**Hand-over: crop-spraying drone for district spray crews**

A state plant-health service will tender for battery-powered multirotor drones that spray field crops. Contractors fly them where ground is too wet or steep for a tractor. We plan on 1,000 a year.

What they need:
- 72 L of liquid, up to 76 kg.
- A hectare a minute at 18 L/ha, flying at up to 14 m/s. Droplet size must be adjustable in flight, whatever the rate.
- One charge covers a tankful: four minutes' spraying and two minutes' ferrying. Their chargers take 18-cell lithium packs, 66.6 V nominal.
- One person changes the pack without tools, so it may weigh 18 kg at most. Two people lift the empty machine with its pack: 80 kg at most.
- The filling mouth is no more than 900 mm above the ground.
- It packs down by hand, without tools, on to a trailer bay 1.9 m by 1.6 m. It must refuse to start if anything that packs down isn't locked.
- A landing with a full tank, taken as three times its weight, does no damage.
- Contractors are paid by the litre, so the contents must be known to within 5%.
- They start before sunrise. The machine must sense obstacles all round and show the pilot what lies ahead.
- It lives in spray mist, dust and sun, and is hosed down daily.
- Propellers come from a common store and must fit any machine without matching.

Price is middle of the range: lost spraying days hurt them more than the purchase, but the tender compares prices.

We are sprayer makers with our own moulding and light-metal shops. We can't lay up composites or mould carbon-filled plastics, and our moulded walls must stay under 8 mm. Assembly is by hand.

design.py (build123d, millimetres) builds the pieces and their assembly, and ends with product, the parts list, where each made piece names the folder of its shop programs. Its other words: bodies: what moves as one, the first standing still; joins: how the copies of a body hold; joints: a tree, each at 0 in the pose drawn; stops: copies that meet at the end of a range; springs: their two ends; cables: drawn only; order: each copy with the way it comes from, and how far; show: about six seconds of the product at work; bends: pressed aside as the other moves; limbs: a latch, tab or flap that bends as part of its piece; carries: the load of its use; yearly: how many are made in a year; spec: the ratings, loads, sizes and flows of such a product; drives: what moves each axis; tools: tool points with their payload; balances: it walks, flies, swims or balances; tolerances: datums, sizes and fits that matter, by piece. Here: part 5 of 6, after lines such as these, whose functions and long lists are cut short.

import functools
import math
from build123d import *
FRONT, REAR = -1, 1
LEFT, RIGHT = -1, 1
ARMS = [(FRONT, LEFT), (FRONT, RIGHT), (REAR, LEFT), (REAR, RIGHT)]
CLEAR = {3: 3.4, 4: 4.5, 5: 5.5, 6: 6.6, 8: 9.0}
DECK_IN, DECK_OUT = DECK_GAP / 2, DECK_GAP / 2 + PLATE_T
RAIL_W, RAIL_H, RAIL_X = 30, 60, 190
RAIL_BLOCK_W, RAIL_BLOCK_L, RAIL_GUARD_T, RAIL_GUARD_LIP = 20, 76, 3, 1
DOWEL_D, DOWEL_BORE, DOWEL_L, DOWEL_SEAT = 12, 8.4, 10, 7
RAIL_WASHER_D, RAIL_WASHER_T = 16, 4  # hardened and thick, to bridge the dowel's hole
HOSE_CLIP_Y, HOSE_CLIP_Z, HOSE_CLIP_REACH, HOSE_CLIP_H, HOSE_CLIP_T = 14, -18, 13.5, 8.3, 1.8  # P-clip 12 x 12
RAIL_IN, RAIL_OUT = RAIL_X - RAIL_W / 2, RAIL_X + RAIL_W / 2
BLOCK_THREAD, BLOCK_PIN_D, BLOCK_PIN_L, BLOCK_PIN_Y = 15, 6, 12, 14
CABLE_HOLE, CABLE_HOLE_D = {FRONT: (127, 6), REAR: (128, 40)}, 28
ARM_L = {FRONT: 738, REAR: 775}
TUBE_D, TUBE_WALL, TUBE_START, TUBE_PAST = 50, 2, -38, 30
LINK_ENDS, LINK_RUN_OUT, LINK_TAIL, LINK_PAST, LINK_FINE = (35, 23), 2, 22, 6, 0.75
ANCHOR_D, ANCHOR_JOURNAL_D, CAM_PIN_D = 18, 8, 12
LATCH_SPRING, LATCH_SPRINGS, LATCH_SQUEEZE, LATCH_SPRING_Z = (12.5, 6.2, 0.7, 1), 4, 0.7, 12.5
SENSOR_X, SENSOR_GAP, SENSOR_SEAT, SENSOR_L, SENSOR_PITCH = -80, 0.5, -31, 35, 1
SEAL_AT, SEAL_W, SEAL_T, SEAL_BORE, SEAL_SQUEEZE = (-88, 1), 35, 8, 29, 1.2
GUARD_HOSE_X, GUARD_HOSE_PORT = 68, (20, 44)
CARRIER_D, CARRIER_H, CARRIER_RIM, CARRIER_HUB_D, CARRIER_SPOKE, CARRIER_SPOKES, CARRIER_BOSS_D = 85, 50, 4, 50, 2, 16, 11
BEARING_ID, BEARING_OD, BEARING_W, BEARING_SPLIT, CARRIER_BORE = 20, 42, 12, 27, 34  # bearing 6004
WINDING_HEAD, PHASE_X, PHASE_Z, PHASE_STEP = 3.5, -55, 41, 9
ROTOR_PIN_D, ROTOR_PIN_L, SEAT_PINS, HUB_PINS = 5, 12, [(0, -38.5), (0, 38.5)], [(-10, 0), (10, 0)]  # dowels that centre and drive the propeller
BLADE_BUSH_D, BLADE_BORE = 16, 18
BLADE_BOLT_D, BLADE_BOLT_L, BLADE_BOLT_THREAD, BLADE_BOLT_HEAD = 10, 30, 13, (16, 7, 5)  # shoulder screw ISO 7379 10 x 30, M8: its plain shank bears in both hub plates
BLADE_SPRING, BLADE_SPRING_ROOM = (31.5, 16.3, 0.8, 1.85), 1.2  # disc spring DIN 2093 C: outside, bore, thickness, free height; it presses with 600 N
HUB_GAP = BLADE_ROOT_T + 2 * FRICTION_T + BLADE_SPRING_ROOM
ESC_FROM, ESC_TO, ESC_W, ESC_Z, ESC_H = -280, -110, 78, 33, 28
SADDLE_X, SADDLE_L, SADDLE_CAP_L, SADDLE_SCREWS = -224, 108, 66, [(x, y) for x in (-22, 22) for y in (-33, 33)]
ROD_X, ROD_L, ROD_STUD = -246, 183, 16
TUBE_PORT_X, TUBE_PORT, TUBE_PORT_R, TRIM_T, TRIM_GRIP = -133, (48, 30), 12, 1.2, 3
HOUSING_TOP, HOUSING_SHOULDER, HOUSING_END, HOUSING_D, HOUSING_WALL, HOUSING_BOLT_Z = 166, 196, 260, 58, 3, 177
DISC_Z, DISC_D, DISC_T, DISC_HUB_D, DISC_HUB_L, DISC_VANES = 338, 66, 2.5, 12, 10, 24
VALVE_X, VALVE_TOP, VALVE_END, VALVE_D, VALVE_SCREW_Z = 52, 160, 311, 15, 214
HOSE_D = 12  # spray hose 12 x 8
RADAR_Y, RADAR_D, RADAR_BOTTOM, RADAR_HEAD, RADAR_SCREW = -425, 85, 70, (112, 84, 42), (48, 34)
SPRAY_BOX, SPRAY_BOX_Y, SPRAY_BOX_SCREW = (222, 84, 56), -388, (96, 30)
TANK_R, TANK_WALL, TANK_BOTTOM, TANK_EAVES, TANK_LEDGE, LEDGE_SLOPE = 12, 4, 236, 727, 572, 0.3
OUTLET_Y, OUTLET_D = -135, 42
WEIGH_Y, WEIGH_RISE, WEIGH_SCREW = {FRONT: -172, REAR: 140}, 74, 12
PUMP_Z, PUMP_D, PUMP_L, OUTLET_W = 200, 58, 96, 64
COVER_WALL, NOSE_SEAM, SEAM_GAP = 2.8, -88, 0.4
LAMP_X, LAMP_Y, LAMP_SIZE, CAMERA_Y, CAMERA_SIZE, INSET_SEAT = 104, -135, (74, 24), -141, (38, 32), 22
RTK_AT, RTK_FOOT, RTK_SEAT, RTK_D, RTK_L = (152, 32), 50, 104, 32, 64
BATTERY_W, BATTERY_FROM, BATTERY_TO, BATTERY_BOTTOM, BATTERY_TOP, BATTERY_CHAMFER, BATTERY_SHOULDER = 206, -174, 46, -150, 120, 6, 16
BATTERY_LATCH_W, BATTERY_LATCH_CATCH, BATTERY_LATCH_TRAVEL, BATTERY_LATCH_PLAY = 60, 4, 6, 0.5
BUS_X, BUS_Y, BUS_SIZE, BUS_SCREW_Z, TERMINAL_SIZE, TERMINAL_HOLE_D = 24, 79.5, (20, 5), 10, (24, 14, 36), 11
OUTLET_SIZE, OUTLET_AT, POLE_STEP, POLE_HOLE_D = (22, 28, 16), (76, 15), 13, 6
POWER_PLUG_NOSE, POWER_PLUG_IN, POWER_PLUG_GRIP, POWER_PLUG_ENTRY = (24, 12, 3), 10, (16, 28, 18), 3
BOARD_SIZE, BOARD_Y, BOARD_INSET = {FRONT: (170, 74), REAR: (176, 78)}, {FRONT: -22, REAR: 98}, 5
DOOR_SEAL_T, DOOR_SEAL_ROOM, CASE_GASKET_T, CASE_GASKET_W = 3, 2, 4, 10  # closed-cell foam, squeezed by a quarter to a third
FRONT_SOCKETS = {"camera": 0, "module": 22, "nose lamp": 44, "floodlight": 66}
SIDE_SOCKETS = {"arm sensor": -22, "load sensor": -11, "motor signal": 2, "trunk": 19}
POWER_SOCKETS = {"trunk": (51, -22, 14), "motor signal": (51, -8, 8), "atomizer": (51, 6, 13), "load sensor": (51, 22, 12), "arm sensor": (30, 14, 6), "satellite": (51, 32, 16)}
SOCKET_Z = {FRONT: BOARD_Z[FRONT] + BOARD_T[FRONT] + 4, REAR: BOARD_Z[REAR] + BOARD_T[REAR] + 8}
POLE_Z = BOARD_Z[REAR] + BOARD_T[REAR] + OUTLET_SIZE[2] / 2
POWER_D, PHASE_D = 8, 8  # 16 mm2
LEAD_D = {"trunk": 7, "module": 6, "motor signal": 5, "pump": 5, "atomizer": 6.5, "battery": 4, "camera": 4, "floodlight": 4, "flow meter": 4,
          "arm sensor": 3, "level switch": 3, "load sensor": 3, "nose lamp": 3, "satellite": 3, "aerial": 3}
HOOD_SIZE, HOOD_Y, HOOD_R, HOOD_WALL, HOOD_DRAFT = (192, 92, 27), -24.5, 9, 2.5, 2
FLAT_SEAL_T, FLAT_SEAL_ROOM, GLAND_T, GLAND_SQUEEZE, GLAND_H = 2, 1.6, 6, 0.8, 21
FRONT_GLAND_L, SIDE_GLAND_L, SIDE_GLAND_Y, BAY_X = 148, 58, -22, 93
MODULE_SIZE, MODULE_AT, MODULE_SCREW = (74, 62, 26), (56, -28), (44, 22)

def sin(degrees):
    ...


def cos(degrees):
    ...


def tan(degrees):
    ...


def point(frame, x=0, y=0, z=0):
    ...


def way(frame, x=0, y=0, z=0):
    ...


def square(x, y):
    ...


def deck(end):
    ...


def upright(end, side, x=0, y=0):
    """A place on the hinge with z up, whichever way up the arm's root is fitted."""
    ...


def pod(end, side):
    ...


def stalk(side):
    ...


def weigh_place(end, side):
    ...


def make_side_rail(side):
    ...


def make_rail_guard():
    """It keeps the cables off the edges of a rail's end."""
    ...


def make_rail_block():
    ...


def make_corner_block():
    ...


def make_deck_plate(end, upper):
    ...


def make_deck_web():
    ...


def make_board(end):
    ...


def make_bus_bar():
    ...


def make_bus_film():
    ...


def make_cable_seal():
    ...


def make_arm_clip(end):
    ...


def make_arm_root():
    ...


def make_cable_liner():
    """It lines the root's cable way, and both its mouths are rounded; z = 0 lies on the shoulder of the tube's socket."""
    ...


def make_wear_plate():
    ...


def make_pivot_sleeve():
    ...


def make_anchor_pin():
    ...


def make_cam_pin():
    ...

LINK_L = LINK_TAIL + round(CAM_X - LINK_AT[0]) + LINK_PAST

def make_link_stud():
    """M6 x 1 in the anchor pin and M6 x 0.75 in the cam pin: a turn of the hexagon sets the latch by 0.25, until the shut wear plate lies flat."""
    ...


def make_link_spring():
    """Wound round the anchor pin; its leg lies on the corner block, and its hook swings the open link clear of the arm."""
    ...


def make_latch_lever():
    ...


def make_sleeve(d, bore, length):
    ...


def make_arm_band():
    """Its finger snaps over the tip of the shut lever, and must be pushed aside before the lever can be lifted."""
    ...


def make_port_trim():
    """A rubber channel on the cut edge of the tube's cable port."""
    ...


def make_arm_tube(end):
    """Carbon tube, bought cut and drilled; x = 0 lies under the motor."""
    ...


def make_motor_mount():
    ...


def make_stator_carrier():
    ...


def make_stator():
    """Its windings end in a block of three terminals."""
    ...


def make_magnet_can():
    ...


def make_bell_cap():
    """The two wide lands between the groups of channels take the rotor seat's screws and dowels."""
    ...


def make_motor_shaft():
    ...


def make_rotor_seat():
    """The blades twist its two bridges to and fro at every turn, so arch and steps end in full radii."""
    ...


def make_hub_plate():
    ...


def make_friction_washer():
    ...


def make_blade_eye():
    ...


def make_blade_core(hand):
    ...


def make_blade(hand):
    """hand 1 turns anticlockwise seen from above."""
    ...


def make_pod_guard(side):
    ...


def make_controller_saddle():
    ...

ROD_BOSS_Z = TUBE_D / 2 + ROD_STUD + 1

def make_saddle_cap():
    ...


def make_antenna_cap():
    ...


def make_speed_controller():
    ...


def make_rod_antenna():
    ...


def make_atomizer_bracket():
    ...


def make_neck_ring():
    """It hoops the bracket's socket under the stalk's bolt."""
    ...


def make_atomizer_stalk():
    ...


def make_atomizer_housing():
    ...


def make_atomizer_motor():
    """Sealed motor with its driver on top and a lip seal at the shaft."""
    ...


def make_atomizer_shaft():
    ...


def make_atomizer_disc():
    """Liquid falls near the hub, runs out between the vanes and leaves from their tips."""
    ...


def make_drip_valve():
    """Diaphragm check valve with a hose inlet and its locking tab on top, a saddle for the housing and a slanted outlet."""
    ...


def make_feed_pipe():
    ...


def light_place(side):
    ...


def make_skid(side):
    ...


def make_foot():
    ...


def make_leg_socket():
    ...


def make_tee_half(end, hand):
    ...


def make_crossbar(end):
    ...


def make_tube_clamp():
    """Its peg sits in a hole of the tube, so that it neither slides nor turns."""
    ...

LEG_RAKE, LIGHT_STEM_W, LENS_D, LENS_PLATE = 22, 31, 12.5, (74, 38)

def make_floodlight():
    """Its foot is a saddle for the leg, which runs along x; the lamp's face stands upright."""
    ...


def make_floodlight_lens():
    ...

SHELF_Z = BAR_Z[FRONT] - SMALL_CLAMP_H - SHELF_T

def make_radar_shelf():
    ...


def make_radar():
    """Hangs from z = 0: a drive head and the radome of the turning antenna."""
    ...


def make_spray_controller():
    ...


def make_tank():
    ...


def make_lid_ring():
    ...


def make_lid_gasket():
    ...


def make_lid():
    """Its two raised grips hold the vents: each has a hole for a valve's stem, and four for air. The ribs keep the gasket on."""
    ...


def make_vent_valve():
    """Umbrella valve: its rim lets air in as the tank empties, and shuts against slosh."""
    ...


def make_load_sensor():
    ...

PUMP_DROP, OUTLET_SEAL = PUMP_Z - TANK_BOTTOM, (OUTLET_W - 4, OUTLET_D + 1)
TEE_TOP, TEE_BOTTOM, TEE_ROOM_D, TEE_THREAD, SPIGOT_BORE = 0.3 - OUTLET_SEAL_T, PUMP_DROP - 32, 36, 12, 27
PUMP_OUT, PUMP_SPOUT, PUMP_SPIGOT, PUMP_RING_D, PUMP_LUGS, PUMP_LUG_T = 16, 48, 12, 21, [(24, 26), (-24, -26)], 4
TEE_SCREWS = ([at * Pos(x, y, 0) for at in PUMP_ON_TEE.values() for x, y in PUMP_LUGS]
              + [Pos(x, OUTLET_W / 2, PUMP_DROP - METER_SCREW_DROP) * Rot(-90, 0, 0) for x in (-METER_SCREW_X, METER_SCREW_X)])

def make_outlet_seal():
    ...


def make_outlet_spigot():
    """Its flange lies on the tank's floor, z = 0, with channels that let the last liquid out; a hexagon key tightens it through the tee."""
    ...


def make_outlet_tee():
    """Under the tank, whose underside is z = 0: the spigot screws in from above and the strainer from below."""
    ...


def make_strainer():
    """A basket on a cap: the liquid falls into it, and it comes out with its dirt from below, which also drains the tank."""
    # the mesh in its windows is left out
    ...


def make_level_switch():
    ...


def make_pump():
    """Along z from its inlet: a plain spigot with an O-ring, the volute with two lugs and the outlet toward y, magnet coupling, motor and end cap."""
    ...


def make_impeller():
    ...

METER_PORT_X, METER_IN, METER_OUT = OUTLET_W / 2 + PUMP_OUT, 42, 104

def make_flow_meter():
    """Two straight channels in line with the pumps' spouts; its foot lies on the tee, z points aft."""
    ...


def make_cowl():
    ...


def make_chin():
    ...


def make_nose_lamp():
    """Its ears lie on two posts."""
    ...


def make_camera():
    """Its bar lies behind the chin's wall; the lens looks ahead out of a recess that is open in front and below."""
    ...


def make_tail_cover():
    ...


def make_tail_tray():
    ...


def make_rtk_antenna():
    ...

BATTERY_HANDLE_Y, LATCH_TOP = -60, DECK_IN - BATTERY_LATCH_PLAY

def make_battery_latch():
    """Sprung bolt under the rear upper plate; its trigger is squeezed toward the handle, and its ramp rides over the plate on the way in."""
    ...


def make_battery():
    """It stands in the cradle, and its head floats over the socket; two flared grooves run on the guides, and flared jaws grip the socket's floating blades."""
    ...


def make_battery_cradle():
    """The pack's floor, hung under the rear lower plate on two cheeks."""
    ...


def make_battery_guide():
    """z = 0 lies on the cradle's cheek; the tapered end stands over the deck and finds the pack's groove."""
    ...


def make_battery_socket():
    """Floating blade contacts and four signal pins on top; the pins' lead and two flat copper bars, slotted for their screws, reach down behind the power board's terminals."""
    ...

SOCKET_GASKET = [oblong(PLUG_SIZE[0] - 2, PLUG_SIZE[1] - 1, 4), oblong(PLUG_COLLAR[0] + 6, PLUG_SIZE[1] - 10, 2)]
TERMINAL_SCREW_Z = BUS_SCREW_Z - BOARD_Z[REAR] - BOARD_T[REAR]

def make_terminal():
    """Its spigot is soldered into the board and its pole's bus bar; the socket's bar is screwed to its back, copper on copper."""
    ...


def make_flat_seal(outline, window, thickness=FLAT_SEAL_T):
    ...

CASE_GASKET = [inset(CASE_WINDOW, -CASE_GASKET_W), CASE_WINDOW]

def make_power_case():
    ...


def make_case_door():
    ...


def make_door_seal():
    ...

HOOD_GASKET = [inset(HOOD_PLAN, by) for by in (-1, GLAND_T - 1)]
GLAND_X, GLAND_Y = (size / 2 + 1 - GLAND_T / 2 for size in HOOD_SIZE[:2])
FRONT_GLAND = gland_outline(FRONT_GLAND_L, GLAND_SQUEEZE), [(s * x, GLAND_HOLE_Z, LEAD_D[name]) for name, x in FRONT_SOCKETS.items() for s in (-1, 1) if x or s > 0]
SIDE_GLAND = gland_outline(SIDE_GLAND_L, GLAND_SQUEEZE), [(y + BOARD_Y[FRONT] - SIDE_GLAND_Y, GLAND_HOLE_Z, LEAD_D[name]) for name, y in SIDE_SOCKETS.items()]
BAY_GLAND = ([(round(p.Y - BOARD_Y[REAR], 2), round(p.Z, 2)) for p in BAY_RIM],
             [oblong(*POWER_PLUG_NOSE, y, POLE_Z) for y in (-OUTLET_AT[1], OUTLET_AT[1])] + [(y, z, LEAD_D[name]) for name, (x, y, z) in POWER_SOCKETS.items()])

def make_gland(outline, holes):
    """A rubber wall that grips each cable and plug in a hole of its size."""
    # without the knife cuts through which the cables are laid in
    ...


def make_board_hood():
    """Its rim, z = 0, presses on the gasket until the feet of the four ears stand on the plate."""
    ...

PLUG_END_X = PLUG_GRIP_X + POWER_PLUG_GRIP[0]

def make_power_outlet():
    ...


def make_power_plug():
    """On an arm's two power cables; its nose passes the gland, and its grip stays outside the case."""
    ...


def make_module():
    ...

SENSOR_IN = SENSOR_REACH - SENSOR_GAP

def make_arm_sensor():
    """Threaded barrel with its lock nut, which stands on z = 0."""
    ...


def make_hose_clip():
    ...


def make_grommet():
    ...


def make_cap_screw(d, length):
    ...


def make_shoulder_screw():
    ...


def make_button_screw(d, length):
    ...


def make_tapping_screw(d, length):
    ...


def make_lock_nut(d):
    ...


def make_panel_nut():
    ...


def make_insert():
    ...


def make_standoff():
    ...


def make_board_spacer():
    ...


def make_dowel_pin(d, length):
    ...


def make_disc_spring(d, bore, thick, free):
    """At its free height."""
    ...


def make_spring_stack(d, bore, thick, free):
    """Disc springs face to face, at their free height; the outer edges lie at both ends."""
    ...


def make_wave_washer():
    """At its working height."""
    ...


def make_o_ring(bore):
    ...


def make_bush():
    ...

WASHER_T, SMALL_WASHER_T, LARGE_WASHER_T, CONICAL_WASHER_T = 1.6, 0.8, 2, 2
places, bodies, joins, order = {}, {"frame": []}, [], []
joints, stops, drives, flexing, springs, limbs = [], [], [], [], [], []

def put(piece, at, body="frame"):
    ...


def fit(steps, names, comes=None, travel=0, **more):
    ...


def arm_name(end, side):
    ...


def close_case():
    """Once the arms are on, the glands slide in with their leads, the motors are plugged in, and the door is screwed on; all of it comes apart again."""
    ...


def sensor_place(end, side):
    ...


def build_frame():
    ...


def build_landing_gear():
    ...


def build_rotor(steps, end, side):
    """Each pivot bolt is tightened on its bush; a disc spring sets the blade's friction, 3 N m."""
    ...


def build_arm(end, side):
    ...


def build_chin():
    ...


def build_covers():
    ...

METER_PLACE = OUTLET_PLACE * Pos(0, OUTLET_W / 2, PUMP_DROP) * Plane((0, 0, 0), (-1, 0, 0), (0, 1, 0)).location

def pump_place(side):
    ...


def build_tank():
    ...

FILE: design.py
def build_battery():
    at = deck(REAR)
    pack, latch = fit(order, [put("Battery", at, "battery"), put("Battery latch", at, "battery latch")], way(at, z=1), 320)
    joints.append({"name": "battery", "type": "slide", "on": "frame", "moves": "battery", "at": at.position, "axis": way(at, z=1), "range": [0, 300], "comes_out": True,
                   "after": {"battery latch": BATTERY_LATCH_TRAVEL}, "holds_by": [latch, "Rear upper plate-1"]})
    joints.append({"name": "battery latch", "type": "slide", "on": "battery", "moves": "battery latch", "at": point(at, 0, BATTERY_TO, LATCH_TOP), "axis": way(at, y=-1),
                   "range": [0, BATTERY_LATCH_TRAVEL], "holds_by": [latch, pack]})  # sprung shut inside the pack
    stops.append({"joint": "battery", "at": 0, "between": [pack, "Battery cradle-1"]})


build_frame()
build_chin()
build_landing_gear()
for _end, _side in ARMS:
    build_arm(_end, _side)
close_case()
build_covers()
build_tank()
for _end, _side in ARMS:
    build_rotor(order, _end, _side)
build_battery()


# Cables and hoses; each is laid through corners, which are rounded as widely as the runs between them allow

BLACK, RED, PALE = "black rubber", "#a8231d plastic", "#e6d3b3 plastic"
# places across an arm's root, as radius and angle; the hose lies on the outside of the fold, where it bends at 36 mm
BUNDLE = {FRONT: {"power A": (9.5, 237), "power B": (8.5, 292), "signal": (8, 90)},
          REAR: {"hose": (7.5, 0), "atomizer": (10.5, 62), "power B": (10, 120), "signal": (11.5, 180), "power A": (10, 240), "aerial": (11.5, 298)}}
# in the tube each lies in a loose coil along the wall, which pays out 100 mm and more; the fold takes 80 of the hose, and 75 at most of a cable
SLACK_FROM, SLACK_L, SLACK_RAMP, SLACK_PLAY, SLACK_TURNS = -34, 524, 90, 0.3, {FRONT: 3, REAR: 3.25}


def rounded(d, corners, widest):
    """corners are (body, point); gives the body, place and heading at the ends and middles of the bends."""
    points = [p for body, p in corners]
    runs = [b - a for a, b in zip(points, points[1:])]
    turns = [0, *[tan(a.get_angle(b) / 2) for a, b in zip(runs, runs[1:])], 0]
    fits = [run.length / max(a + b, 1e-6) for run, a, b in zip(runs, turns, turns[1:])]
    through = [[corners[0][0], points[0], runs[0].normalized()]]
    for k in range(1, len(points) - 1):
        back = turns[k] * min(fits[k - 1], fits[k], widest * d)
        a, b = runs[k - 1].normalized(), runs[k].normalized()
        half = a.get_angle(b) / 2
        middle = [(points[k] + (b - a).normalized() * (back * tan(half / 2)), (a + b).normalized())] if half > 22 else []
        for at, heading in [(points[k] - a * back, a), *middle, (points[k] + b * back, b)]:
            if (at - through[-1][1]).length > 1 and (at - points[-1]).length > 1:
                through.append([corners[k][0], at, heading])
    return [*through, [corners[-1][0], points[-1], runs[-1].normalized()]]


def lay(d, finish, *corners, widest=8):
    return {"d": d, "finish": finish, "through": rounded(d, corners, widest)}


def coil(end, name, d, along):
    """y and z so far along the coil; over a ramp at each end it swells to the tube's wall and starts to wind."""
    (near, start), wall = BUNDLE[end][name], (TUBE_D - d) / 2 - TUBE_WALL - SLACK_PLAY
    rise, fall = (min(max(s / SLACK_RAMP, 0), 1) for s in (along, SLACK_L - along))
    lag = [SLACK_RAMP * (u / 2 + sin(180 * u) / (2 * math.pi)) for u in (rise, fall)]
    wound = min(max(along, 0), SLACK_L) - lag[0] + lag[1] - SLACK_RAMP / 2
    r, angle = near + (wall - near) * sin(90 * min(rise, fall)) ** 2, start - 360 * SLACK_TURNS[end] * wound / (SLACK_L - SLACK_RAMP)
    return r * cos(angle), r * sin(angle)


def side_cables(side):
    def on(frame, *points):
        return [("frame", point(frame, side * x, y, z)) for x, y, z in points]
    def on_arm(end, frame, *points):
        return [(f"{arm_name(end, side)} arm", point(frame, x, side * y, z)) for x, y, z in points]
    def front(*points):
        return on(deck(FRONT), *points)
    def rear(*points):
        return on(deck(REAR), *points)
    def world(*points):
        return on(Location(), *points)
    def along_arm(end, name, d, finish, inboard, inward, outward, outboard, widest=8):
        """It turns into the root so far before the seal, and out of the bundle so far before the motor."""
        def at(along):
            return on_arm(end, upright(end, side), (SLACK_FROM + along, *coil(end, name, d, along)))[0]
        steps = [SLACK_L * k / 24 for k in range(1, 24)]
        first = rounded(d, [*inboard, ("frame", at(SEAL_AT[0] - inward - SLACK_FROM)[1]), at(0)], widest)
        last = rounded(d, [at(SLACK_L), at(ARM_L[end] - outward - SLACK_FROM), *outboard], widest)
        return {"d": d, "finish": finish, "through": [*first, *[[*at(s), (at(s + 0.1)[1] - at(s - 0.1)[1]).normalized()] for s in steps], *last]}
    def to_controller(end, x, y):
        return on_arm(end, pod(end, side), (x, y, 6), (x, y, ESC_Z))
    def from_pod(*points):
        return on_arm(REAR, pod(REAR, side), *points)
    def from_plug(y, x):
        return rear(*[(u, y, POLE_Z) for u in (OUTLET_AT[0] + PLUG_END_X - POWER_PLUG_ENTRY, OUTLET_AT[0] + PLUG_END_X, x)])
    def from_front(name, y):
        return front(*[(FRONT_SOCKETS[name], v, SOCKET_Z[FRONT]) for v in (BOARD_Y[FRONT] - BOARD_SIZE[FRONT][1] / 2, HOOD_Y - GLAND_Y - GLAND_T / 2, y)])
    def from_side(name, x):
        return front(*[(u, BOARD_Y[FRONT] + SIDE_SOCKETS[name], SOCKET_Z[FRONT]) for u in (BOARD_SIZE[FRONT][0] / 2, GLAND_X + GLAND_T / 2, x)])
    def from_power(name, x):
        u, y, z = POWER_SOCKETS[name]
        return rear((u, y + BOARD_Y[REAR], SOCKET_Z[REAR]), *[(v, y + BOARD_Y[REAR], z) for v in (u, BAY_X + GLAND_T / 2, x)])
    def arm_sensor(end):
        return [("frame", point(sensor_place(end, side), z=SENSOR_L - SENSOR_IN + z)) for z in (10, 0)]
    def load_sensor(end, x, y):
        return world((RAIL_X + x, WEIGH_Y[end] + y, weigh_place(end, side).position.Z - 25))
    def on_light(*points):
        return [("frame", point(light_place(side), x, side * y, z)) for x, y, z in points]

    def lead(name, *corners):
        return lay(LEAD_D[name], BLACK, *corners)

    # the forward plug feeds the rear arm, the aft plug the front arm, by way of the rail; the left outlets are turned half round, and so are their poles
    to_front = [(146, [*rear((132, 37, 9), (132, -4, 28), (185.5, -28, 26), (185.5, -78, 26)), *front((185.5, 68, 17), (185.5, 34, 2))], 27),
                (144, [*rear((140, 83, 23), (138, 5, 24), (194.5, -24, 26), (194.5, -78, 26)), *front((194.5, 70, 17))], 17)]
    to_rear = [(140, rear((134, 30, -23), (153, -22, -31)), 11), (156, rear((139, 30, -14), (146, -29, 12)), 9)]
    laid = []
    for k, (name, finish) in enumerate(zip(("power A", "power B"), (RED, BLACK)[::side])):
        y = POLE_STEP * (k - 0.5)
        for end, (x, corners, inward), widest in ((FRONT, to_front[k], 3.7), (REAR, to_rear[k], 8)):
            inboard = [*from_plug(BOARD_Y[REAR] - end * OUTLET_AT[1] + y, x), *corners]
            laid.append(along_arm(end, name, POWER_D, finish, inboard, inward, 190, to_controller(end, TUBE_PORT_X, y), widest))
    for end in (FRONT, REAR):
        laid += [lay(PHASE_D, BLACK, *on_arm(end, pod(end, side), (ESC_TO, y, PHASE_Z), (PHASE_X, y, PHASE_Z))) for y in (-PHASE_STEP, 0, PHASE_STEP)]
    hole_x, hole_y = CABLE_HOLE[FRONT]
    hose_x, hose_z = RAIL_IN - RAIL_BLOCK_W - HOSE_CLIP_H, HOSE_CLIP_Z + HOSE_CLIP_REACH
    signal = {FRONT: ([*from_side("motor signal", 102), *front((122, -7, 47), (133, 7, 26), (160, -3, 17))], 12), REAR: ([*from_power("motor signal", 109), *rear((121, 37, 2), (157, -34, 9))], 6)}
    aerial = [*front((side * MODULE_AT[0] + 14, MODULE_AT[1] + MODULE_SIZE[1] / 2, -50), (side * MODULE_AT[0] + 14, 26, -50), (170, 26, -50), (186, 26, -34), (187, 60, -28), (194, 130, -2)),
              *rear((194, -85, 0), (190, -50, 20))]
    hose = [*on(METER_PLACE, (-METER_PORT_X, 0, METER_OUT), (-METER_PORT_X, 0, METER_OUT + 40)), *world((113, 205, 262)), *rear((hose_x, -128, hose_z), (hose_x, -60, hose_z), (hose_x, -35, hose_z))]
    to_valve = [(f"{arm_name(REAR, side)} arm", point(stalk(side), VALVE_X, 0, z - VALVE_TOP)) for z in (35, 0)]
    laid += [
        *[along_arm(end, "signal", LEAD_D["motor signal"], BLACK, *signal[end], 200, to_controller(end, TUBE_PORT_X - 14, 0)) for end in (FRONT, REAR)],
        along_arm(REAR, "atomizer", LEAD_D["atomizer"], BLACK, [*from_power("atomizer", 140), *rear((144, 24, 6), (138, 2, 10))], 21, 66,
                  [*from_pod((-20, 10, -12), (0, 5, -12)), *on_arm(REAR, stalk(side), (5.5, 0, -45), (5.5, 0, 46 - HOUSING_END))]),
        along_arm(REAR, "aerial", LEAD_D["aerial"], BLACK, aerial, 25, 262, from_pod((ROD_X, -7, -14), (ROD_X, 0, ROD_STUD - ROD_BOSS_Z))),
        along_arm(REAR, "hose", HOSE_D, PALE, hose, 10, 70, [*from_pod((-7, -8, -8), (GUARD_HOSE_X, 0, -12), (GUARD_HOSE_X, 0, -110)), *to_valve], 3.6),
        lay(HOSE_D, PALE, ("frame", point(pump_place(side), 0, PUMP_SPOUT, PUMP_OUT)), *on(METER_PLACE, (-METER_PORT_X, 0, METER_IN))),
        lead("arm sensor", *from_side("arm sensor", 105), *front((116, -32, 65), (119, 6, 44), (121, -3, 20), (140, -71, 19)), *arm_sensor(FRONT)),
        lead("arm sensor", *from_power("arm sensor", 127), *arm_sensor(REAR)),
        lead("load sensor", *from_side("load sensor", 150), *front((165, 40, 49), (190, 120, 54)), *load_sensor(FRONT, 0, -45), *load_sensor(FRONT, 0, -20)),
        lead("load sensor", *from_power("load sensor", 126), *rear((152, 88, 23), (117, 27, 4), (147, -81, 22)), *load_sensor(REAR, -40, 0), *load_sensor(REAR, -RAIL_W / 2, 0)),
        lead("satellite", *from_power("satellite", 119), *rear((125, 38, 24), (136, 41, 53), (RTK_AT[0], RTK_AT[1], 84), (RTK_AT[0], RTK_AT[1], RTK_SEAT - 12))),
        lead("module", *from_front("module", -97), *front((MODULE_AT[0], -97, -52), (MODULE_AT[0], MODULE_AT[1] - MODULE_SIZE[1] / 2, -52))),
        lead("nose lamp", *from_front("nose lamp", -100), *front((LAMP_X, LAMP_Y, -40), (LAMP_X, LAMP_Y, NOSE_SEAM - INSET_SEAT + 14))),
        lead("floodlight", *from_front("floodlight", -92), *front((120, -94, -50), (150, -50, -95), (166, -24, -150)), *on_light((80, 4, -26), (30, 10, -26), (0, 48, -10), (0, 48, 26), (0, LIGHT_STEM_W / 2, 26))),
        lead("pump", *world((96, SPRAY_BOX_Y + SPRAY_BOX[1] / 2, 256), (96, -300, 256), (96, -215, PUMP_Z), (96, OUTLET_Y - PUMP_D / 2 + 3, PUMP_Z)))]
    trunk = [*from_power("trunk", 115), *rear((124, -1, 13), (196, -30, 17.5), (196, -70, 17.5))]
    riser = [*from_side("trunk", 107), *front((hole_x - 3, hole_y + 7, 40))]
    if side == LEFT:
        return laid + [
            lead("trunk", *trunk, *front((196, 120, 10), (196, 30, -26), (194, 36, -70), (150, 44, -118)), *world((150, SPRAY_BOX_Y, 272), (SPRAY_BOX[0] / 2, SPRAY_BOX_Y, 272))),
            lead("trunk", *riser, *front((hole_x, hole_y + 3, -120)), *world((138, RADAR_Y, SHELF_Z + 10), (138, RADAR_Y, SHELF_Z - 20), (RADAR_HEAD[0] / 2 - 2, RADAR_Y, SHELF_Z - 20)))]
    return laid + [
        lead("trunk", *trunk, *front((196, 120, 10), (196, 22, -22), (144, 15, -18)), *riser[::-1]),
        lead("battery", *rear((0, BUS_Y, DECK_IN - 5), (0, BUS_Y, SOCKET_Z[REAR]))),
        lead("camera", *from_front("camera", -105), *front((0, CAMERA_Y, -40), (0, CAMERA_Y, NOSE_SEAM - INSET_SEAT + 14))),
        lead("level switch", *world((0, SPRAY_BOX_Y + SPRAY_BOX[1] / 2, 256), (0, -300, 256), (0, -225, PUMP_Z), (0, OUTLET_Y - OUTLET_W / 2 - 22, PUMP_Z))),
        lead("flow meter", *world((36, SPRAY_BOX_Y + SPRAY_BOX[1] / 2, 256), (36, -305, 256), (36, -185, 152), (30, -30, 152), (30, -30, PUMP_Z - 13)))]


# Supply rails
#   66.6 V from the 18S battery: 320 A in loaded hover, 510 A with the motors at their rating, 890 A at their peak, for seconds. It passes the battery socket,
#     its two bars, the terminals and the two bus bars (87 mm2 a pole to each side). The pack's management board switches it, and keeps it off while the key is drawn; with the motors turning it ignores the key.
#     There is no wired stop button: the pilot cuts the motors by radio, and on the ground the flight computer stops them if the signal is lost.
#   66.6 V, fuses on the power board: 10 A to the spray controller (left trunk cable) and 15 A to each atomizer, all three ceramic, breaking 20 kA.
#   66.6 V, two feeds in the right trunk cable to the signal board: 1 A fuse for the flight supply, 3.15 A fuse for lights and accessories.
#   12 V, 1.7 A from converter U6, on the flight feed: flight computer and radio only. U2 backs it through a diode, and 1,000 uF bridge the change.
#   12 V, 3.3 A from converter U2: radar, camera, sensors and, by the right trunk cable, the tail; each branch has its own resettable fuse.
#   12 V, 3.3 A from converter U1, switched by Q1: floodlights and nose lamps.
# Drives
#   Each rotor motor (123 A rated, 217 A peak): three 16 mm2 phase leads from its speed controller (140 A, 250 A peak; no encoder, no brake), which has two 16 mm2
#     power cables with a plug in an outlet on the bus bars. Its signal cable, from the nearer board, carries the motors' own CAN bus and a PWM line as back-up, and no supply.
#   Each atomizer (8 A at full flow, 14 A as it starts): its own driver, on one cable with two 1.5 mm2 cores for 66.6 V and a pair for the spray bus. Each pump: a driver in the spray controller, on one three-core cable.
# Buses and sensors
#   The flight computer has three isolated CAN ports: motors, sensors and spray. The radio has a serial line of its own.
#   Battery: its management board reports cell voltages, current, temperatures and warnings on the sensor bus, through the socket's signal pins and the power board; in flight it warns, and doesn't cut off.
#   Arm sensors, which read the latches: inputs of the signal board's controller, the rear pair by way of the power board. Radar, load cells and satellite antennas: sensor bus, at the nearer board.
#   Camera: video pair to the radio. Rod antennas: one coaxial cable each from the radio. Level switch and flow meter: inputs of the spray controller.
cables = side_cables(LEFT) + side_cables(RIGHT)


def copies(piece, shape):
    return [at * shape for at in places[piece]]


def thread(male, d, pitch, start, end):
    return {"male": male, "d": d, "pitch": pitch, "from": start, "to": end}


if __name__ == "__main__":
    assembly = Compound(children=[
        *copies("Left rail", make_side_rail(LEFT)),  # Left rail
        *copies("Right rail", make_side_rail(RIGHT)),  # Right rail
        *copies("Rail guard", make_rail_guard()),  # Rail guard
        *copies("Rail block", make_rail_block()),  # Rail block
        *copies("Corner block", make_corner_block()),  # Corner block
        *copies("Front lower plate", make_deck_plate(FRONT, False)),  # Front lower plate
        *copies("Front upper plate", make_deck_plate(FRONT, True)),  # Front upper plate
        *copies("Rear lower plate", make_deck_plate(REAR, False)),  # Rear lower plate
        *copies("Rear upper plate", make_deck_plate(REAR, True)),  # Rear upper plate
        *copies("Deck web", make_deck_web()),  # Deck web
        *copies("Signal board", make_board(FRONT)),  # Signal board
        *copies("Power board", make_board(REAR)),  # Power board
        *copies("Bus bar", make_bus_bar()),  # Bus bar
        *copies("Bus film", make_bus_film()),  # Bus film
        *copies("Cable seal", make_cable_seal()),  # Cable seal
        *copies("Board hood", make_board_hood()),  # Board hood
        *copies("Hood gasket", make_flat_seal(*HOOD_GASKET)),  # Hood gasket
        *copies("Front gland", make_gland(*FRONT_GLAND)),  # Front gland
        *copies("Side gland", make_gland(*SIDE_GLAND)),  # Side gland
        *copies("Bay gland", make_gland(*BAY_GLAND)),  # Bay gland
        *copies("Power case", make_power_case()),  # Power case
        *copies("Case gasket", make_flat_seal(*CASE_GASKET, CASE_GASKET_T)),  # Case gasket
        *copies("Case door", make_case_door()),  # Case door
        *copies("Door seal", make_door_seal()),  # Door seal
        *copies("Socket gasket", make_flat_seal(*SOCKET_GASKET)),  # Socket gasket
        *copies("Battery cradle", make_battery_cradle()),  # Battery cradle
        *copies("Battery guide", make_battery_guide()),  # Battery guide
        *copies("Front arm clip", make_arm_clip(FRONT)),  # Front arm clip
        *copies("Rear arm clip", make_arm_clip(REAR)),  # Rear arm clip
        *copies("Arm root", make_arm_root()),  # Arm root
        *copies("Cable liner", make_cable_liner()),  # Cable liner
        *copies("Wear plate", make_wear_plate()),  # Wear plate
        *copies("Pivot sleeve", make_pivot_sleeve()),  # Pivot sleeve
        *copies("Anchor pin", make_anchor_pin()),  # Anchor pin
        *copies("Cam pin", make_cam_pin()),  # Cam pin
        *copies("Link stud", make_link_stud()),  # Link stud
        *copies("Link spring", make_link_spring()),  # Link spring
        *copies("Latch lever", make_latch_lever()),  # Latch lever
        *copies("Arm band", make_arm_band()),  # Arm band
        *copies("Motor mount", make_motor_mount()),  # Motor mount
        *copies("Stator carrier", make_stator_carrier()),  # Stator carrier
        *copies("Bell cap", make_bell_cap()),  # Bell cap
        *copies("Motor shaft", make_motor_shaft()),  # Motor shaft
        *copies("Rotor seat", make_rotor_seat()),  # Rotor seat
        *copies("Hub plate", make_hub_plate()),  # Hub plate
        *copies("Friction washer", make_friction_washer()),  # Friction washer
        *copies("Anticlockwise blade", make_blade(1)),  # Anticlockwise blade
        *copies("Clockwise blade", make_blade(-1)),  # Clockwise blade
        *copies("Anticlockwise blade core", make_blade_core(1)),  # Anticlockwise blade core
        *copies("Clockwise blade core", make_blade_core(-1)),  # Clockwise blade core
        *copies("Blade eye", make_blade_eye()),  # Blade eye
        *copies("Pod guard left", make_pod_guard(LEFT)),  # Pod guard left
        *copies("Pod guard right", make_pod_guard(RIGHT)),  # Pod guard right
        *copies("Controller saddle", make_controller_saddle()),  # Controller saddle
        *copies("Saddle cap", make_saddle_cap()),  # Saddle cap
        *copies("Antenna cap", make_antenna_cap()),  # Antenna cap
        *copies("Atomizer bracket", make_atomizer_bracket()),  # Atomizer bracket
        *copies("Neck ring", make_neck_ring()),  # Neck ring
        *copies("Atomizer stalk", make_atomizer_stalk()),  # Atomizer stalk
        *copies("Atomizer housing", make_atomizer_housing()),  # Atomizer housing
        *copies("Atomizer disc", make_atomizer_disc()),  # Atomizer disc
        *copies("Feed pipe", make_feed_pipe()),  # Feed pipe
        *copies("Left skid", make_skid(LEFT)),  # Left skid
        *copies("Right skid", make_skid(RIGHT)),  # Right skid
        *copies("Foot", make_foot()),  # Foot
        *copies("Leg socket", make_leg_socket()),  # Leg socket
        *copies("Front tee half A", make_tee_half(FRONT, RIGHT)),  # Front tee half A
        *copies("Front tee half B", make_tee_half(FRONT, LEFT)),  # Front tee half B
        *copies("Rear tee half A", make_tee_half(REAR, RIGHT)),  # Rear tee half A
        *copies("Rear tee half B", make_tee_half(REAR, LEFT)),  # Rear tee half B
        *copies("Front crossbar", make_crossbar(FRONT)),  # Front crossbar
        *copies("Rear crossbar", make_crossbar(REAR)),  # Rear crossbar
        *copies("Tube clamp", make_tube_clamp()),  # Tube clamp
        *copies("Radar shelf", make_radar_shelf()),  # Radar shelf
        *copies("Tank", make_tank()),  # Tank
        *copies("Lid ring", make_lid_ring()),  # Lid ring
        *copies("Lid", make_lid()),  # Lid
        *copies("Lid gasket", make_lid_gasket()),  # Lid gasket
        *copies("Outlet seal", make_outlet_seal()),  # Outlet seal
        *copies("Cowl", make_cowl()),  # Cowl
        *copies("Chin", make_chin()),  # Chin
        *copies("Tail cover", make_tail_cover()),  # Tail cover
        *copies("Tail tray", make_tail_tray()),  # Tail tray
        *copies("Front arm tube", make_arm_tube(FRONT)),  # Front arm tube
        *copies("Rear arm tube", make_arm_tube(REAR)),  # Rear arm tube
        *copies("Port trim", make_port_trim()),  # Port trim
        *copies("Stator", make_stator()),  # Stator
        *copies("Magnet can", make_magnet_can()),  # Magnet can
        *copies("Speed controller", make_speed_controller()),  # Speed controller
        *copies("Rod antenna", make_rod_antenna()),  # Rod antenna
        *copies("Satellite antenna", make_rtk_antenna()),  # Satellite antenna
        *copies("Atomizer motor", make_atomizer_motor()),  # Atomizer motor
        *copies("Atomizer shaft", make_atomizer_shaft()),  # Atomizer shaft
        *copies("Drip valve", make_drip_valve()),  # Drip valve
        *copies("Floodlight", make_floodlight()),  # Floodlight
        *copies("Floodlight lens", make_floodlight_lens()),  # Floodlight lens
        *copies("Radar", make_radar()),  # Radar
        *copies("Spray controller", make_spray_controller()),  # Spray controller
        *copies("Load sensor", make_load_sensor()),  # Load sensor
        *copies("Outlet tee", make_outlet_tee()),  # Outlet tee
        *copies("Outlet spigot", make_outlet_spigot()),  # Outlet spigot
        *copies("Strainer", make_strainer()),  # Strainer
        *copies("Level switch", make_level_switch()),  # Level switch
        *copies("Pump", make_pump()),  # Pump
        *copies("Impeller", make_impeller()),  # Impeller
        *copies("Flow meter", make_flow_meter()),  # Flow meter
        *copies("Nose lamp", make_nose_lamp()),  # Nose lamp
        *copies("Camera", make_camera()),  # Camera
        *copies("Battery", make_battery()),  # Battery
        *copies("Battery latch", make_battery_latch()),  # Battery latch
        *copies("Battery socket", make_battery_socket()),  # Battery socket
        *copies("Terminal", make_terminal()),  # Terminal
        *copies("Power outlet", make_power_outlet()),  # Power outlet
        *copies("Power plug", make_power_plug()),  # Power plug
        *copies("Flight computer", make_module()),  # Flight computer
        *copies("Radio", make_module()),  # Radio
        *copies("Arm sensor", make_arm_sensor()),  # Arm sensor
        *copies("Hose clip", make_hose_clip()),  # Hose clip
        *copies("Vent valve", make_vent_valve()),  # Vent valve
        *copies("Dowel sleeve", make_sleeve(DOWEL_D - 0.02, DOWEL_BORE, DOWEL_L)),  # Dowel sleeve
        *copies("Blade bush", make_sleeve(BLADE_BUSH_D, BLADE_BOLT_D + 0.05, HUB_GAP)),  # Blade bush
        *copies("Blade spring", make_disc_spring(*BLADE_SPRING)),  # Blade spring
        *copies("Latch spring stack", make_spring_stack(*LATCH_SPRING)),  # Latch spring stack
        *copies("Bearing spacer", make_sleeve(25, BEARING_ID + 0.1, CARRIER_H - 2 * BEARING_W)),  # Bearing spacer
        *copies("Wave washer", make_wave_washer()),  # Wave washer
        *copies("Large washer M3", make_sleeve(9, 3.2, SMALL_WASHER_T)),  # Large washer M3
        *copies("Grommet", make_grommet()),  # Grommet
        *copies("Pivot bush", make_bush()),  # Pivot bush
        *copies("Hub spacer", make_sleeve(12, CLEAR[6], HUB_GAP)),  # Hub spacer
        *copies("Thick washer M8", make_sleeve(RAIL_WASHER_D, DOWEL_BORE, RAIL_WASHER_T)),  # Thick washer M8
        *copies("Conical washer M8", make_sleeve(18, 8.4, CONICAL_WASHER_T)),  # Conical washer M8
        *copies("Large washer M6", make_sleeve(18, 6.4, WASHER_T)),  # Large washer M6
        *copies("Large washer M8", make_sleeve(24, 8.4, LARGE_WASHER_T)),  # Large washer M8
        *copies("Washer M8", make_sleeve(16, 8.4, WASHER_T)),  # Washer M8
        *copies("Panel nut M10", make_panel_nut()),  # Panel nut M10
        *copies("Standoff M3x8", make_standoff()),  # Standoff M3x8
        *copies("Standoff M3x12", make_board_spacer()),  # Standoff M3x12
        *copies("Bearing outer ring", make_sleeve(BEARING_OD, BEARING_SPLIT + 0.6, BEARING_W)),  # Bearing outer ring
        *copies("Bearing inner ring", make_sleeve(BEARING_SPLIT, BEARING_ID, BEARING_W)),  # Bearing inner ring
        *copies("Insert M3", make_insert()),  # Insert M3
        *copies("Dowel pin 5x12", make_dowel_pin(ROTOR_PIN_D, ROTOR_PIN_L)),  # Dowel pin 5x12
        *copies("Dowel pin 6x12", make_dowel_pin(BLOCK_PIN_D, BLOCK_PIN_L)),  # Dowel pin 6x12
        *copies("O-ring 21x2", make_o_ring(PUMP_RING_D)),  # O-ring 21x2
        *copies("O-ring 36x2", make_o_ring(TEE_ROOM_D)),  # O-ring 36x2

        *copies("Button screw M3x6", make_button_screw(3, 6)),  # Button screw M3x6
        *copies("Button screw M3x8", make_button_screw(3, 8)),  # Button screw M3x8
        *copies("Button screw M4x10", make_button_screw(4, 10)),  # Button screw M4x10
        *copies("Button screw M4x12", make_button_screw(4, 12)),  # Button screw M4x12
        *copies("Button screw M4x8", make_button_screw(4, 8)),  # Button screw M4x8
        *copies("Button screw M5x10", make_button_screw(5, 10)),  # Button screw M5x10
        *copies("Button screw M5x12", make_button_screw(5, 12)),  # Button screw M5x12
        *copies("Button screw M5x6", make_button_screw(5, 6)),  # Button screw M5x6
        *copies("Lock nut M4", make_lock_nut(4)),  # Lock nut M4
        *copies("Lock nut M5", make_lock_nut(5)),  # Lock nut M5
        *copies("Lock nut M8", make_lock_nut(8)),  # Lock nut M8
        *copies("Screw M3x10", make_cap_screw(3, 10)),  # Screw M3x10
        *copies("Screw M3x12", make_cap_screw(3, 12)),  # Screw M3x12
        *copies("Screw M3x8", make_cap_screw(3, 8)),  # Screw M3x8
        *copies("Screw M4x10", make_cap_screw(4, 10)),  # Screw M4x10
        *copies("Screw M4x12", make_cap_screw(4, 12)),  # Screw M4x12
        *copies("Screw M4x16", make_cap_screw(4, 16)),  # Screw M4x16
        *copies("Screw M4x35", make_cap_screw(4, 35)),  # Screw M4x35
        *copies("Screw M4x40", make_cap_screw(4, 40)),  # Screw M4x40
        *copies("Screw M4x45", make_cap_screw(4, 45)),  # Screw M4x45
        *copies("Screw M4x50", make_cap_screw(4, 50)),  # Screw M4x50
        *copies("Screw M4x8", make_cap_screw(4, 8)),  # Screw M4x8
        *copies("Screw M5x10", make_cap_screw(5, 10)),  # Screw M5x10
        *copies("Screw M5x20", make_cap_screw(5, 20)),  # Screw M5x20
        *copies("Screw M5x25", make_cap_screw(5, 25)),  # Screw M5x25
        *copies("Screw M5x45", make_cap_screw(5, 45)),  # Screw M5x45
        *copies("Screw M5x60", make_cap_screw(5, 60)),  # Screw M5x60
        *copies("Screw M6x12", make_cap_screw(6, 12)),  # Screw M6x12
        *copies("Screw M6x16", make_cap_screw(6, 16)),  # Screw M6x16
        *copies("Screw M6x20", make_cap_screw(6, 20)),  # Screw M6x20
        *copies("Screw M6x45", make_cap_screw(6, 45)),  # Screw M6x45
        *copies("Screw M8x16", make_cap_screw(8, 16)),  # Screw M8x16
        *copies("Screw M8x20", make_cap_screw(8, 20)),  # Screw M8x20
        *copies("Screw M8x25", make_cap_screw(8, 25)),  # Screw M8x25
        *copies("Shoulder screw 10x30", make_shoulder_screw()),  # Shoulder screw 10x30
        *copies("Tapping screw 2.9x13", make_tapping_screw(2.9, 13)),  # Tapping screw 2.9x13
        *copies("Tapping screw 2.9x9.5", make_tapping_screw(2.9, 9.5)),  # Tapping screw 2.9x9.5
    ])

pieces = {
    "Left rail": {"folder": "left_rail", "material": "aluminium 6061-T6", "finish": "#55585e paint"},
    "Right rail": {"folder": "right_rail", "material": "aluminium 6061-T6", "finish": "#55585e paint"},
    "Rail guard": {"folder": "rail_guard", "material": "rubber EPDM", "finish": "black rubber"},
    "Rail block": {"folder": "rail_block", "material": "aluminium 6061-T6", "finish": "#17181b paint"},
    "Corner block": {"folder": "corner_block", "material": "aluminium 6061-T6", "finish": "#17181b paint"},
    "Front lower plate": {"folder": "front_lower_plate", "material": "aluminium 7075-T6", "finish": "#17181b paint"},
    "Front upper plate": {"folder": "front_upper_plate", "material": "aluminium 7075-T6", "finish": "#17181b paint"},
    "Rear lower plate": {"folder": "rear_lower_plate", "material": "aluminium 7075-T6", "finish": "#17181b paint"},
    "Rear upper plate": {"folder": "rear_upper_plate", "material": "aluminium 7075-T6", "finish": "#17181b paint"},
    "Deck web": {"folder": "deck_web", "material": "aluminium 6061-T6", "finish": "black anodised aluminium"},
    "Signal board": {"folder": "signal_board", "material": "FR4", "finish": "black plastic"},
    "Power board": {"folder": "power_board", "material": "FR4", "finish": "black plastic"},
    "Bus bar": {"folder": "bus_bar", "material": "copper", "finish": "tin"},
    "Bus film": {"folder": "bus_film", "material": "PTFE", "finish": "white plastic"},
    "Cable seal": {"folder": "cable_seal", "material": "rubber EPDM", "finish": "black rubber"},
    "Board hood": {"folder": "board_hood", "material": "ASA", "finish": "black plastic"},
    "Hood gasket": {"folder": "hood_gasket", "material": "rubber EPDM", "finish": "black rubber"},
    "Front gland": {"folder": "front_gland", "material": "rubber EPDM", "finish": "black rubber"},
    "Side gland": {"folder": "side_gland", "material": "rubber EPDM", "finish": "black rubber"},
    "Bay gland": {"folder": "bay_gland", "material": "rubber EPDM", "finish": "black rubber"},
    "Power case": {"folder": "power_case", "material": "PC-ABS V0", "finish": "black plastic"},
    "Case gasket": {"folder": "case_gasket", "material": "foam", "finish": "black rubber"},
    "Case door": {"folder": "case_door", "material": "aluminium 6061-T6", "finish": "black anodised aluminium"},
    "Door seal": {"folder": "door_seal", "material": "foam", "finish": "black rubber"},
    "Socket gasket": {"folder": "socket_gasket", "material": "rubber EPDM", "finish": "black rubber"},
    "Battery cradle": {"folder": "battery_cradle", "material": "aluminium 5052-H32", "finish": "black anodised aluminium"},
    "Battery guide": {"folder": "battery_guide", "material": "PA6-GF30", "finish": "black plastic"},
    "Front arm clip": {"folder": "front_arm_clip", "material": "TPU", "finish": "black plastic"},
    "Rear arm clip": {"folder": "rear_arm_clip", "material": "TPU", "finish": "black plastic"},
    "Arm root": {"folder": "arm_root", "material": "aluminium 6061-T6", "finish": "#17181b paint"},
    "Cable liner": {"folder": "cable_liner", "material": "PA6", "finish": "black plastic"},
    "Wear plate": {"folder": "wear_plate", "material": "stainless spring steel 301", "finish": "black paint"},
    "Pivot sleeve": {"folder": "pivot_sleeve", "material": "stainless steel 420", "finish": "stainless steel"},
    "Anchor pin": {"folder": "anchor_pin", "material": "stainless steel 303", "finish": "blackened steel", "threads": [thread(False, 6, 1, (-ANCHOR_D / 2, 0, 0), (ANCHOR_D / 2, 0, 0))]},
    "Cam pin": {"folder": "cam_pin", "material": "stainless steel 303", "finish": "stainless steel", "threads": [thread(False, 6, LINK_FINE, (-CAM_PIN_D / 2, 0, 0), (CAM_PIN_D / 2, 0, 0))]},
    "Link stud": {"folder": "link_stud", "material": "stainless steel 303", "finish": "blackened steel", "threads": [thread(True, 6, 1, (0, 0, 0), (0, 0, LINK_ENDS[0] - LINK_RUN_OUT)), thread(True, 6, LINK_FINE, (0, 0, LINK_L - LINK_ENDS[1] + LINK_RUN_OUT), (0, 0, LINK_L))]},
    "Link spring": {"folder": "link_spring", "material": "stainless spring steel 301", "finish": "stainless steel", "flexible": True},
    "Latch lever": {"folder": "latch_lever", "material": "aluminium A380", "finish": "black paint"},
    "Arm band": {"folder": "arm_band", "material": "PA6", "finish": "black plastic"},
    "Motor mount": {"folder": "motor_mount", "material": "aluminium 6061-T6", "finish": "#17181b paint"},
    "Stator carrier": {"folder": "stator_carrier", "material": "aluminium 6061-T6", "finish": "black anodised aluminium"},
    "Bell cap": {"folder": "bell_cap", "material": "aluminium 6061-T6", "finish": "#8c8f94 paint"},
    "Motor shaft": {"folder": "motor_shaft", "material": "stainless steel 420", "finish": "stainless steel"},
    "Rotor seat": {"folder": "rotor_seat", "material": "aluminium 6061-T6", "finish": "#17181b paint"},
    "Hub plate": {"folder": "hub_plate", "material": "aluminium 7075-T6", "finish": "#17181b paint"},
    "Friction washer": {"folder": "friction_washer", "material": "acetal (POM)", "finish": "white plastic"},
    "Anticlockwise blade": {"folder": "anticlockwise_blade", "material": "PA6-GF30", "finish": "#55575b plastic"},
    "Clockwise blade": {"folder": "clockwise_blade", "material": "PA6-GF30", "finish": "#55575b plastic"},
    "Anticlockwise blade core": {"folder": "anticlockwise_blade_core", "material": "PA6-GF30", "finish": "#55575b plastic"},
    "Clockwise blade core": {"folder": "clockwise_blade_core", "material": "PA6-GF30", "finish": "#55575b plastic"},
    "Blade eye": {"folder": "blade_eye", "material": "aluminium 7075-T6", "finish": "aluminium"},
    "Pod guard left": {"folder": "pod_guard_left", "material": "ASA", "finish": "#6c7076 plastic"},
    "Pod guard right": {"folder": "pod_guard_right", "material": "ASA", "finish": "#6c7076 plastic"},
    "Controller saddle": {"folder": "controller_saddle", "material": "PA6-GF30", "finish": "black plastic"},
    "Saddle cap": {"folder": "saddle_cap", "material": "PA6-GF30", "finish": "black plastic"},
    "Antenna cap": {"folder": "antenna_cap", "material": "PA6-GF30", "finish": "black plastic"},
    "Atomizer bracket": {"folder": "atomizer_bracket", "material": "PA6-GF30", "finish": "black plastic"},
    "Neck ring": {"folder": "neck_ring", "material": "aluminium 6061-T6", "finish": "black anodised aluminium"},
    "Atomizer stalk": {"folder": "atomizer_stalk", "material": "aluminium 6061-T6", "finish": "#17181b paint"},
    "Atomizer housing": {"folder": "atomizer_housing", "material": "PA6-GF30", "finish": "black plastic"},
    "Atomizer disc": {"folder": "atomizer_disc", "material": "acetal (POM)", "finish": "black plastic"},
    "Feed pipe": {"folder": "feed_pipe", "material": "stainless steel 316", "finish": "black paint"},
    "Left skid": {"folder": "left_skid", "material": "aluminium 6061-T6", "finish": "#15171c paint"},
    "Right skid": {"folder": "right_skid", "material": "aluminium 6061-T6", "finish": "#15171c paint"},
    "Foot": {"folder": "foot", "material": "rubber EPDM", "finish": "black rubber"},
    "Leg socket": {"folder": "leg_socket", "material": "aluminium A380", "finish": "black paint"},
    "Front tee half A": {"folder": "front_tee_half_a", "material": "PA6-GF30", "finish": "black plastic"},
    "Front tee half B": {"folder": "front_tee_half_b", "material": "PA6-GF30", "finish": "black plastic"},
    "Rear tee half A": {"folder": "rear_tee_half_a", "material": "PA6-GF30", "finish": "black plastic"},
    "Rear tee half B": {"folder": "rear_tee_half_b", "material": "PA6-GF30", "finish": "black plastic"},
    "Front crossbar": {"folder": "front_crossbar", "material": "aluminium 6061-T6", "finish": "#17181b paint"},
    "Rear crossbar": {"folder": "rear_crossbar", "material": "aluminium 6061-T6", "finish": "#17181b paint"},
    "Tube clamp": {"folder": "tube_clamp", "material": "PA6-GF30", "finish": "black plastic"},
    "Radar shelf": {"folder": "radar_shelf", "material": "aluminium 6061-T6", "finish": "#17181b paint"},
    "Tank": {"folder": "tank", "material": "HDPE", "finish": "#ebe8e2 plastic"},
    "Lid ring": {"folder": "lid_ring", "material": "HDPE", "finish": "black plastic"},
    "Lid": {"folder": "lid", "material": "PP", "finish": "black plastic"},
    "Lid gasket": {"folder": "lid_gasket", "material": "foam", "finish": "black rubber"},
    "Outlet seal": {"folder": "outlet_seal", "material": "rubber EPDM", "finish": "black rubber"},
    "Cowl": {"folder": "cowl", "material": "PC-ABS", "finish": "#1a2c6e paint", "inside": "black plastic"},
    "Chin": {"folder": "chin", "material": "ASA", "finish": "#b3271b plastic"},
    "Tail cover": {"folder": "tail_cover", "material": "ASA", "finish": "#b3202a plastic"},
    "Tail tray": {"folder": "tail_tray", "material": "ASA", "finish": "#b3202a plastic"},
    "Front arm tube": {"bought": "carbon tube 50 x 46 x 806, cut and drilled", "material": "carbon composite", "finish": "#1b1d22 plastic", "grams": 375},
    "Rear arm tube": {"bought": "carbon tube 50 x 46 x 843, cut and drilled", "material": "carbon composite", "finish": "#1b1d22 plastic", "grams": 390},
    "Port trim": {"bought": "rubber edge trim for a 2 mm edge, 135 long", "material": "rubber EPDM", "finish": "black rubber", "grams": 2.5},
    "Stator": {"bought": "frameless outrunner motor 111 x 42, 36 slots, 42 poles, 50 rpm/V, 67 V, 7.7 kW, 13 kW peak", "material": "copper", "finish": "copper", "grams": 1300},
    "Magnet can": {"bought": "frameless outrunner motor 111 x 42, 36 slots, 42 poles, 50 rpm/V, 67 V, 7.7 kW, 13 kW peak", "material": "steel", "finish": "#85888d paint", "grams": 510},
    "Speed controller": {"bought": "sensorless speed controller 18S, 140 A, 250 A peak, CAN and PWM", "material": "aluminium", "finish": "#5d6066 paint", "grams": 560, "threads": [thread(False, 4, 0.7, (x, y, ESC_Z), (x, y, ESC_Z + 10)) for x, y in [(SADDLE_X + u, v) for u, v in SADDLE_SCREWS]]},
    "Rod antenna": {"bought": "rod antenna 2.4 GHz on a spring foot, M8 stud", "material": "plastic", "finish": "black plastic", "grams": 25, "threads": [thread(True, 8, 1.25, (0, 0, 0), (0, 0, ROD_STUD))]},
    "Satellite antenna": {"bought": "helical RTK antenna with receiver, 12 V 1 W, CAN, M10 stud", "material": "plastic", "finish": "#3a3d42 plastic", "grams": 55, "threads": [thread(True, 10, 1, (0, 0, 0), (0, 0, -12))]},
    "Atomizer motor": {"bought": "sealed brushless atomizer motor with driver, 67 V 400 W, 14000 rpm", "material": "aluminium", "finish": "#17181b paint", "grams": 260},
    "Atomizer shaft": {"bought": "sealed brushless atomizer motor with driver, 67 V 400 W, 14000 rpm", "material": "stainless steel", "finish": "stainless steel", "grams": 9, "threads": [thread(False, 3, 0.5, (0, 0, 0.3 - DISC_Z - DISC_T), (0, 0, 10 - DISC_Z - DISC_T))]},
    "Drip valve": {"bought": "anti-drip diaphragm valve, push-in port for 12 mm hose", "material": "PA6", "finish": "black plastic", "grams": 45},
    "Floodlight": {"bought": "LED floodlight 12 V 15 W with a saddle for 28 mm tube", "material": "aluminium", "finish": "#26282c paint", "grams": 170},
    "Floodlight lens": {"bought": "LED floodlight 12 V 15 W with a saddle for 28 mm tube", "material": "PC", "finish": "white plastic", "grams": 5},
    "Radar": {"bought": "all-round radar 12 V 15 W, CAN", "material": "plastic", "finish": "black plastic", "grams": 750, "threads": [thread(False, 4, 0.7, (x, y, 0), (x, y, -10)) for x, y in square(*RADAR_SCREW)]},
    "Spray controller": {"bought": "spray controller with two pump drivers, 67 V 500 W", "material": "aluminium", "finish": "#62666c paint", "grams": 780, "threads": [thread(False, 4, 0.7, (x, y, 0), (x, y, 10)) for x, y in square(*SPRAY_BOX_SCREW)]},
    "Load sensor": {"bought": "load cell 100 kg with cone locator, 12 V, CAN", "material": "aluminium", "finish": "#17181b paint", "grams": 120},
    "Outlet tee": {"bought": "filter tee for an M42 tank outlet, with two 24 mm pump ports", "material": "PP", "finish": "black plastic", "grams": 170,
                   "threads": [thread(False, OUTLET_D, 2, (0, 0, TEE_TOP), (0, 0, TEE_TOP - TEE_THREAD - 2)), thread(False, TEE_ROOM_D, 2, (0, 0, TEE_BOTTOM), (0, 0, TEE_BOTTOM + TEE_THREAD + 3)),
                               thread(False, 12, 1, (0, -OUTLET_W / 2, PUMP_DROP), (0, -TEE_ROOM_D / 2, PUMP_DROP)), *[thread(False, 4, 0.7, point(at), point(at, z=-10)) for at in TEE_SCREWS]]},
    "Outlet spigot": {"bought": "flanged tank outlet M42 with a 24 mm hexagon socket and drain channels", "material": "PP", "finish": "black plastic", "grams": 22, "threads": [thread(True, OUTLET_D, 2, (0, 0, 0), (0, 0, TEE_TOP - TEE_THREAD - TANK_WALL))]},
    "Strainer": {"bought": "basket strainer on an M36 drain cap, 50 mesh", "material": "PP", "finish": "black plastic", "grams": 25, "threads": [thread(True, TEE_ROOM_D, 2, (0, 0, 0), (0, 0, TEE_THREAD))]},
    "Level switch": {"bought": "liquid level switch M12 with sealing ring, 12 V", "material": "PP", "finish": "black plastic", "grams": 15, "threads": [thread(True, 12, 1, (0, 0, 0), (0, 0, -14))]},
    "Pump": {"bought": "magnet-coupled impeller pump, brushless motor 67 V 150 W, 10 L/min, 24 mm inlet spigot, push-in port for 12 mm hose", "material": "PP", "finish": "#26282c plastic", "grams": 520},
    "Impeller": {"bought": "magnet-coupled impeller pump, brushless motor 67 V 150 W, 10 L/min, 24 mm inlet spigot, push-in port for 12 mm hose", "material": "PP", "finish": "white plastic", "grams": 60},
    "Flow meter": {"bought": "two-channel electromagnetic flow meter 12 V, 20 L/min, push-in ports for 12 mm hose", "material": "PP", "finish": "black plastic", "grams": 230},
    "Nose lamp": {"bought": "LED lamp 12 V 3 W", "material": "PC", "finish": "#c9ced4 plastic", "grams": 45},
    "Camera": {"bought": "forward-looking pilot camera, 100 x 70 degrees, 12 V 2 W", "material": "PC", "finish": "black plastic", "grams": 55},
    "Battery": {"bought": "lithium battery 18S 66.6 V 38 Ah, 15 C, 25 C peak, with management board on isolated CAN, fuse, thermistor, sealed key switch and sprung latch", "material": "PC-ABS", "finish": "#3a3d42 plastic", "grams": 15940},
    "Battery latch": {"bought": "lithium battery 18S 66.6 V 38 Ah, 15 C, 25 C peak, with management board on isolated CAN, fuse, thermistor, sealed key switch and sprung latch", "material": "PC-ABS", "finish": "black plastic", "grams": 60},
    "Battery socket": {"bought": "keyed blade battery connector 600 A, 1000 A peak, with floating contacts and four signal pins on a lead", "material": "copper", "finish": "black plastic", "grams": 380},
    "Terminal": {"bought": "solder terminal block M8, tinned copper, 600 A, 1000 A peak", "material": "copper", "finish": "tin", "grams": 105, "threads": [thread(False, 8, 1.25, (0, TERMINAL_SIZE[1] / 2, TERMINAL_SCREW_Z), (0, -TERMINAL_SIZE[1] / 2, TERMINAL_SCREW_Z))]},
    "Power outlet": {"bought": "keyed two-pole board connector 180 A, 300 A peak", "material": "PA6", "finish": "orange plastic", "grams": 32},
    "Power plug": {"bought": "keyed, latching two-pole plug 180 A, 300 A peak, for 16 mm2 cables", "material": "PA6", "finish": "orange plastic", "grams": 34},
    "Flight computer": {"bought": "sealed flight computer with compass, barometer and three isolated CAN ports, 12 V 8 W", "material": "aluminium", "finish": "#8c8f94 paint", "grams": 190},
    "Radio": {"bought": "sealed radio link module 12 V 6 W", "material": "aluminium", "finish": "#8c8f94 paint", "grams": 160},
    "Arm sensor": {"bought": "inductive proximity switch M8 x 1 with lock nut, 2 mm on all metals, 12 V, NPN open collector, normally open", "material": "stainless steel", "finish": "stainless steel", "grams": 14, "threads": [thread(True, 8, SENSOR_PITCH, (0, 0, 0), (0, 0, -SENSOR_IN))]},
    "Hose clip": {"bought": "P-clip 12 mm, band 12 wide, rubber-lined steel, M5", "material": "stainless steel", "finish": "black rubber", "grams": 7},
    "Vent valve": {"bought": "umbrella valve 16 mm for a 3 mm hole in a 3 mm wall", "material": "silicone", "finish": "black rubber", "grams": 0.3},
    "Dowel sleeve": {"bought": "ground dowel sleeve 8.4 x 12 x 10", "material": "stainless steel", "finish": "stainless steel", "grams": 4.5},
    "Blade bush": {"bought": "ground sleeve 10 x 16 x 21.2", "material": "stainless steel", "finish": "stainless steel", "grams": 20},
    "Blade spring": {"bought": "disc spring DIN 2093 C, 31.5 x 16.3 x 0.8, 690 N", "material": "stainless steel", "finish": "stainless steel", "grams": 3.6, "flexible": True},
    "Latch spring stack": {"bought": "stack of four disc springs DIN 2093 A, 12.5 x 6.2 x 0.7, 660 N", "material": "stainless steel", "finish": "stainless steel", "grams": 2, "flexible": True},
    "Bearing spacer": {"bought": "spacer sleeve 20.1 x 25 x 26", "material": "aluminium", "finish": "aluminium", "grams": 12},
    "Wave washer": {"bought": "wave spring washer for bearing 6004, 41 x 34.5 x 0.5, 80 N", "material": "spring steel", "finish": "bright steel", "grams": 1.5, "flexible": True},
    "Large washer M3": {"bought": "large washer M3, 3.2 x 9 x 0.8", "material": "stainless steel", "finish": "stainless steel", "grams": 0.4},
    "Grommet": {"bought": "rubber grommet for a 28 mm hole in 5 mm plate", "material": "rubber EPDM", "finish": "black rubber", "grams": 2},
    "Pivot bush": {"bought": "flanged composite bush 10 x 12 x 12, flange 18", "material": "steel", "finish": "bronze", "grams": 4},
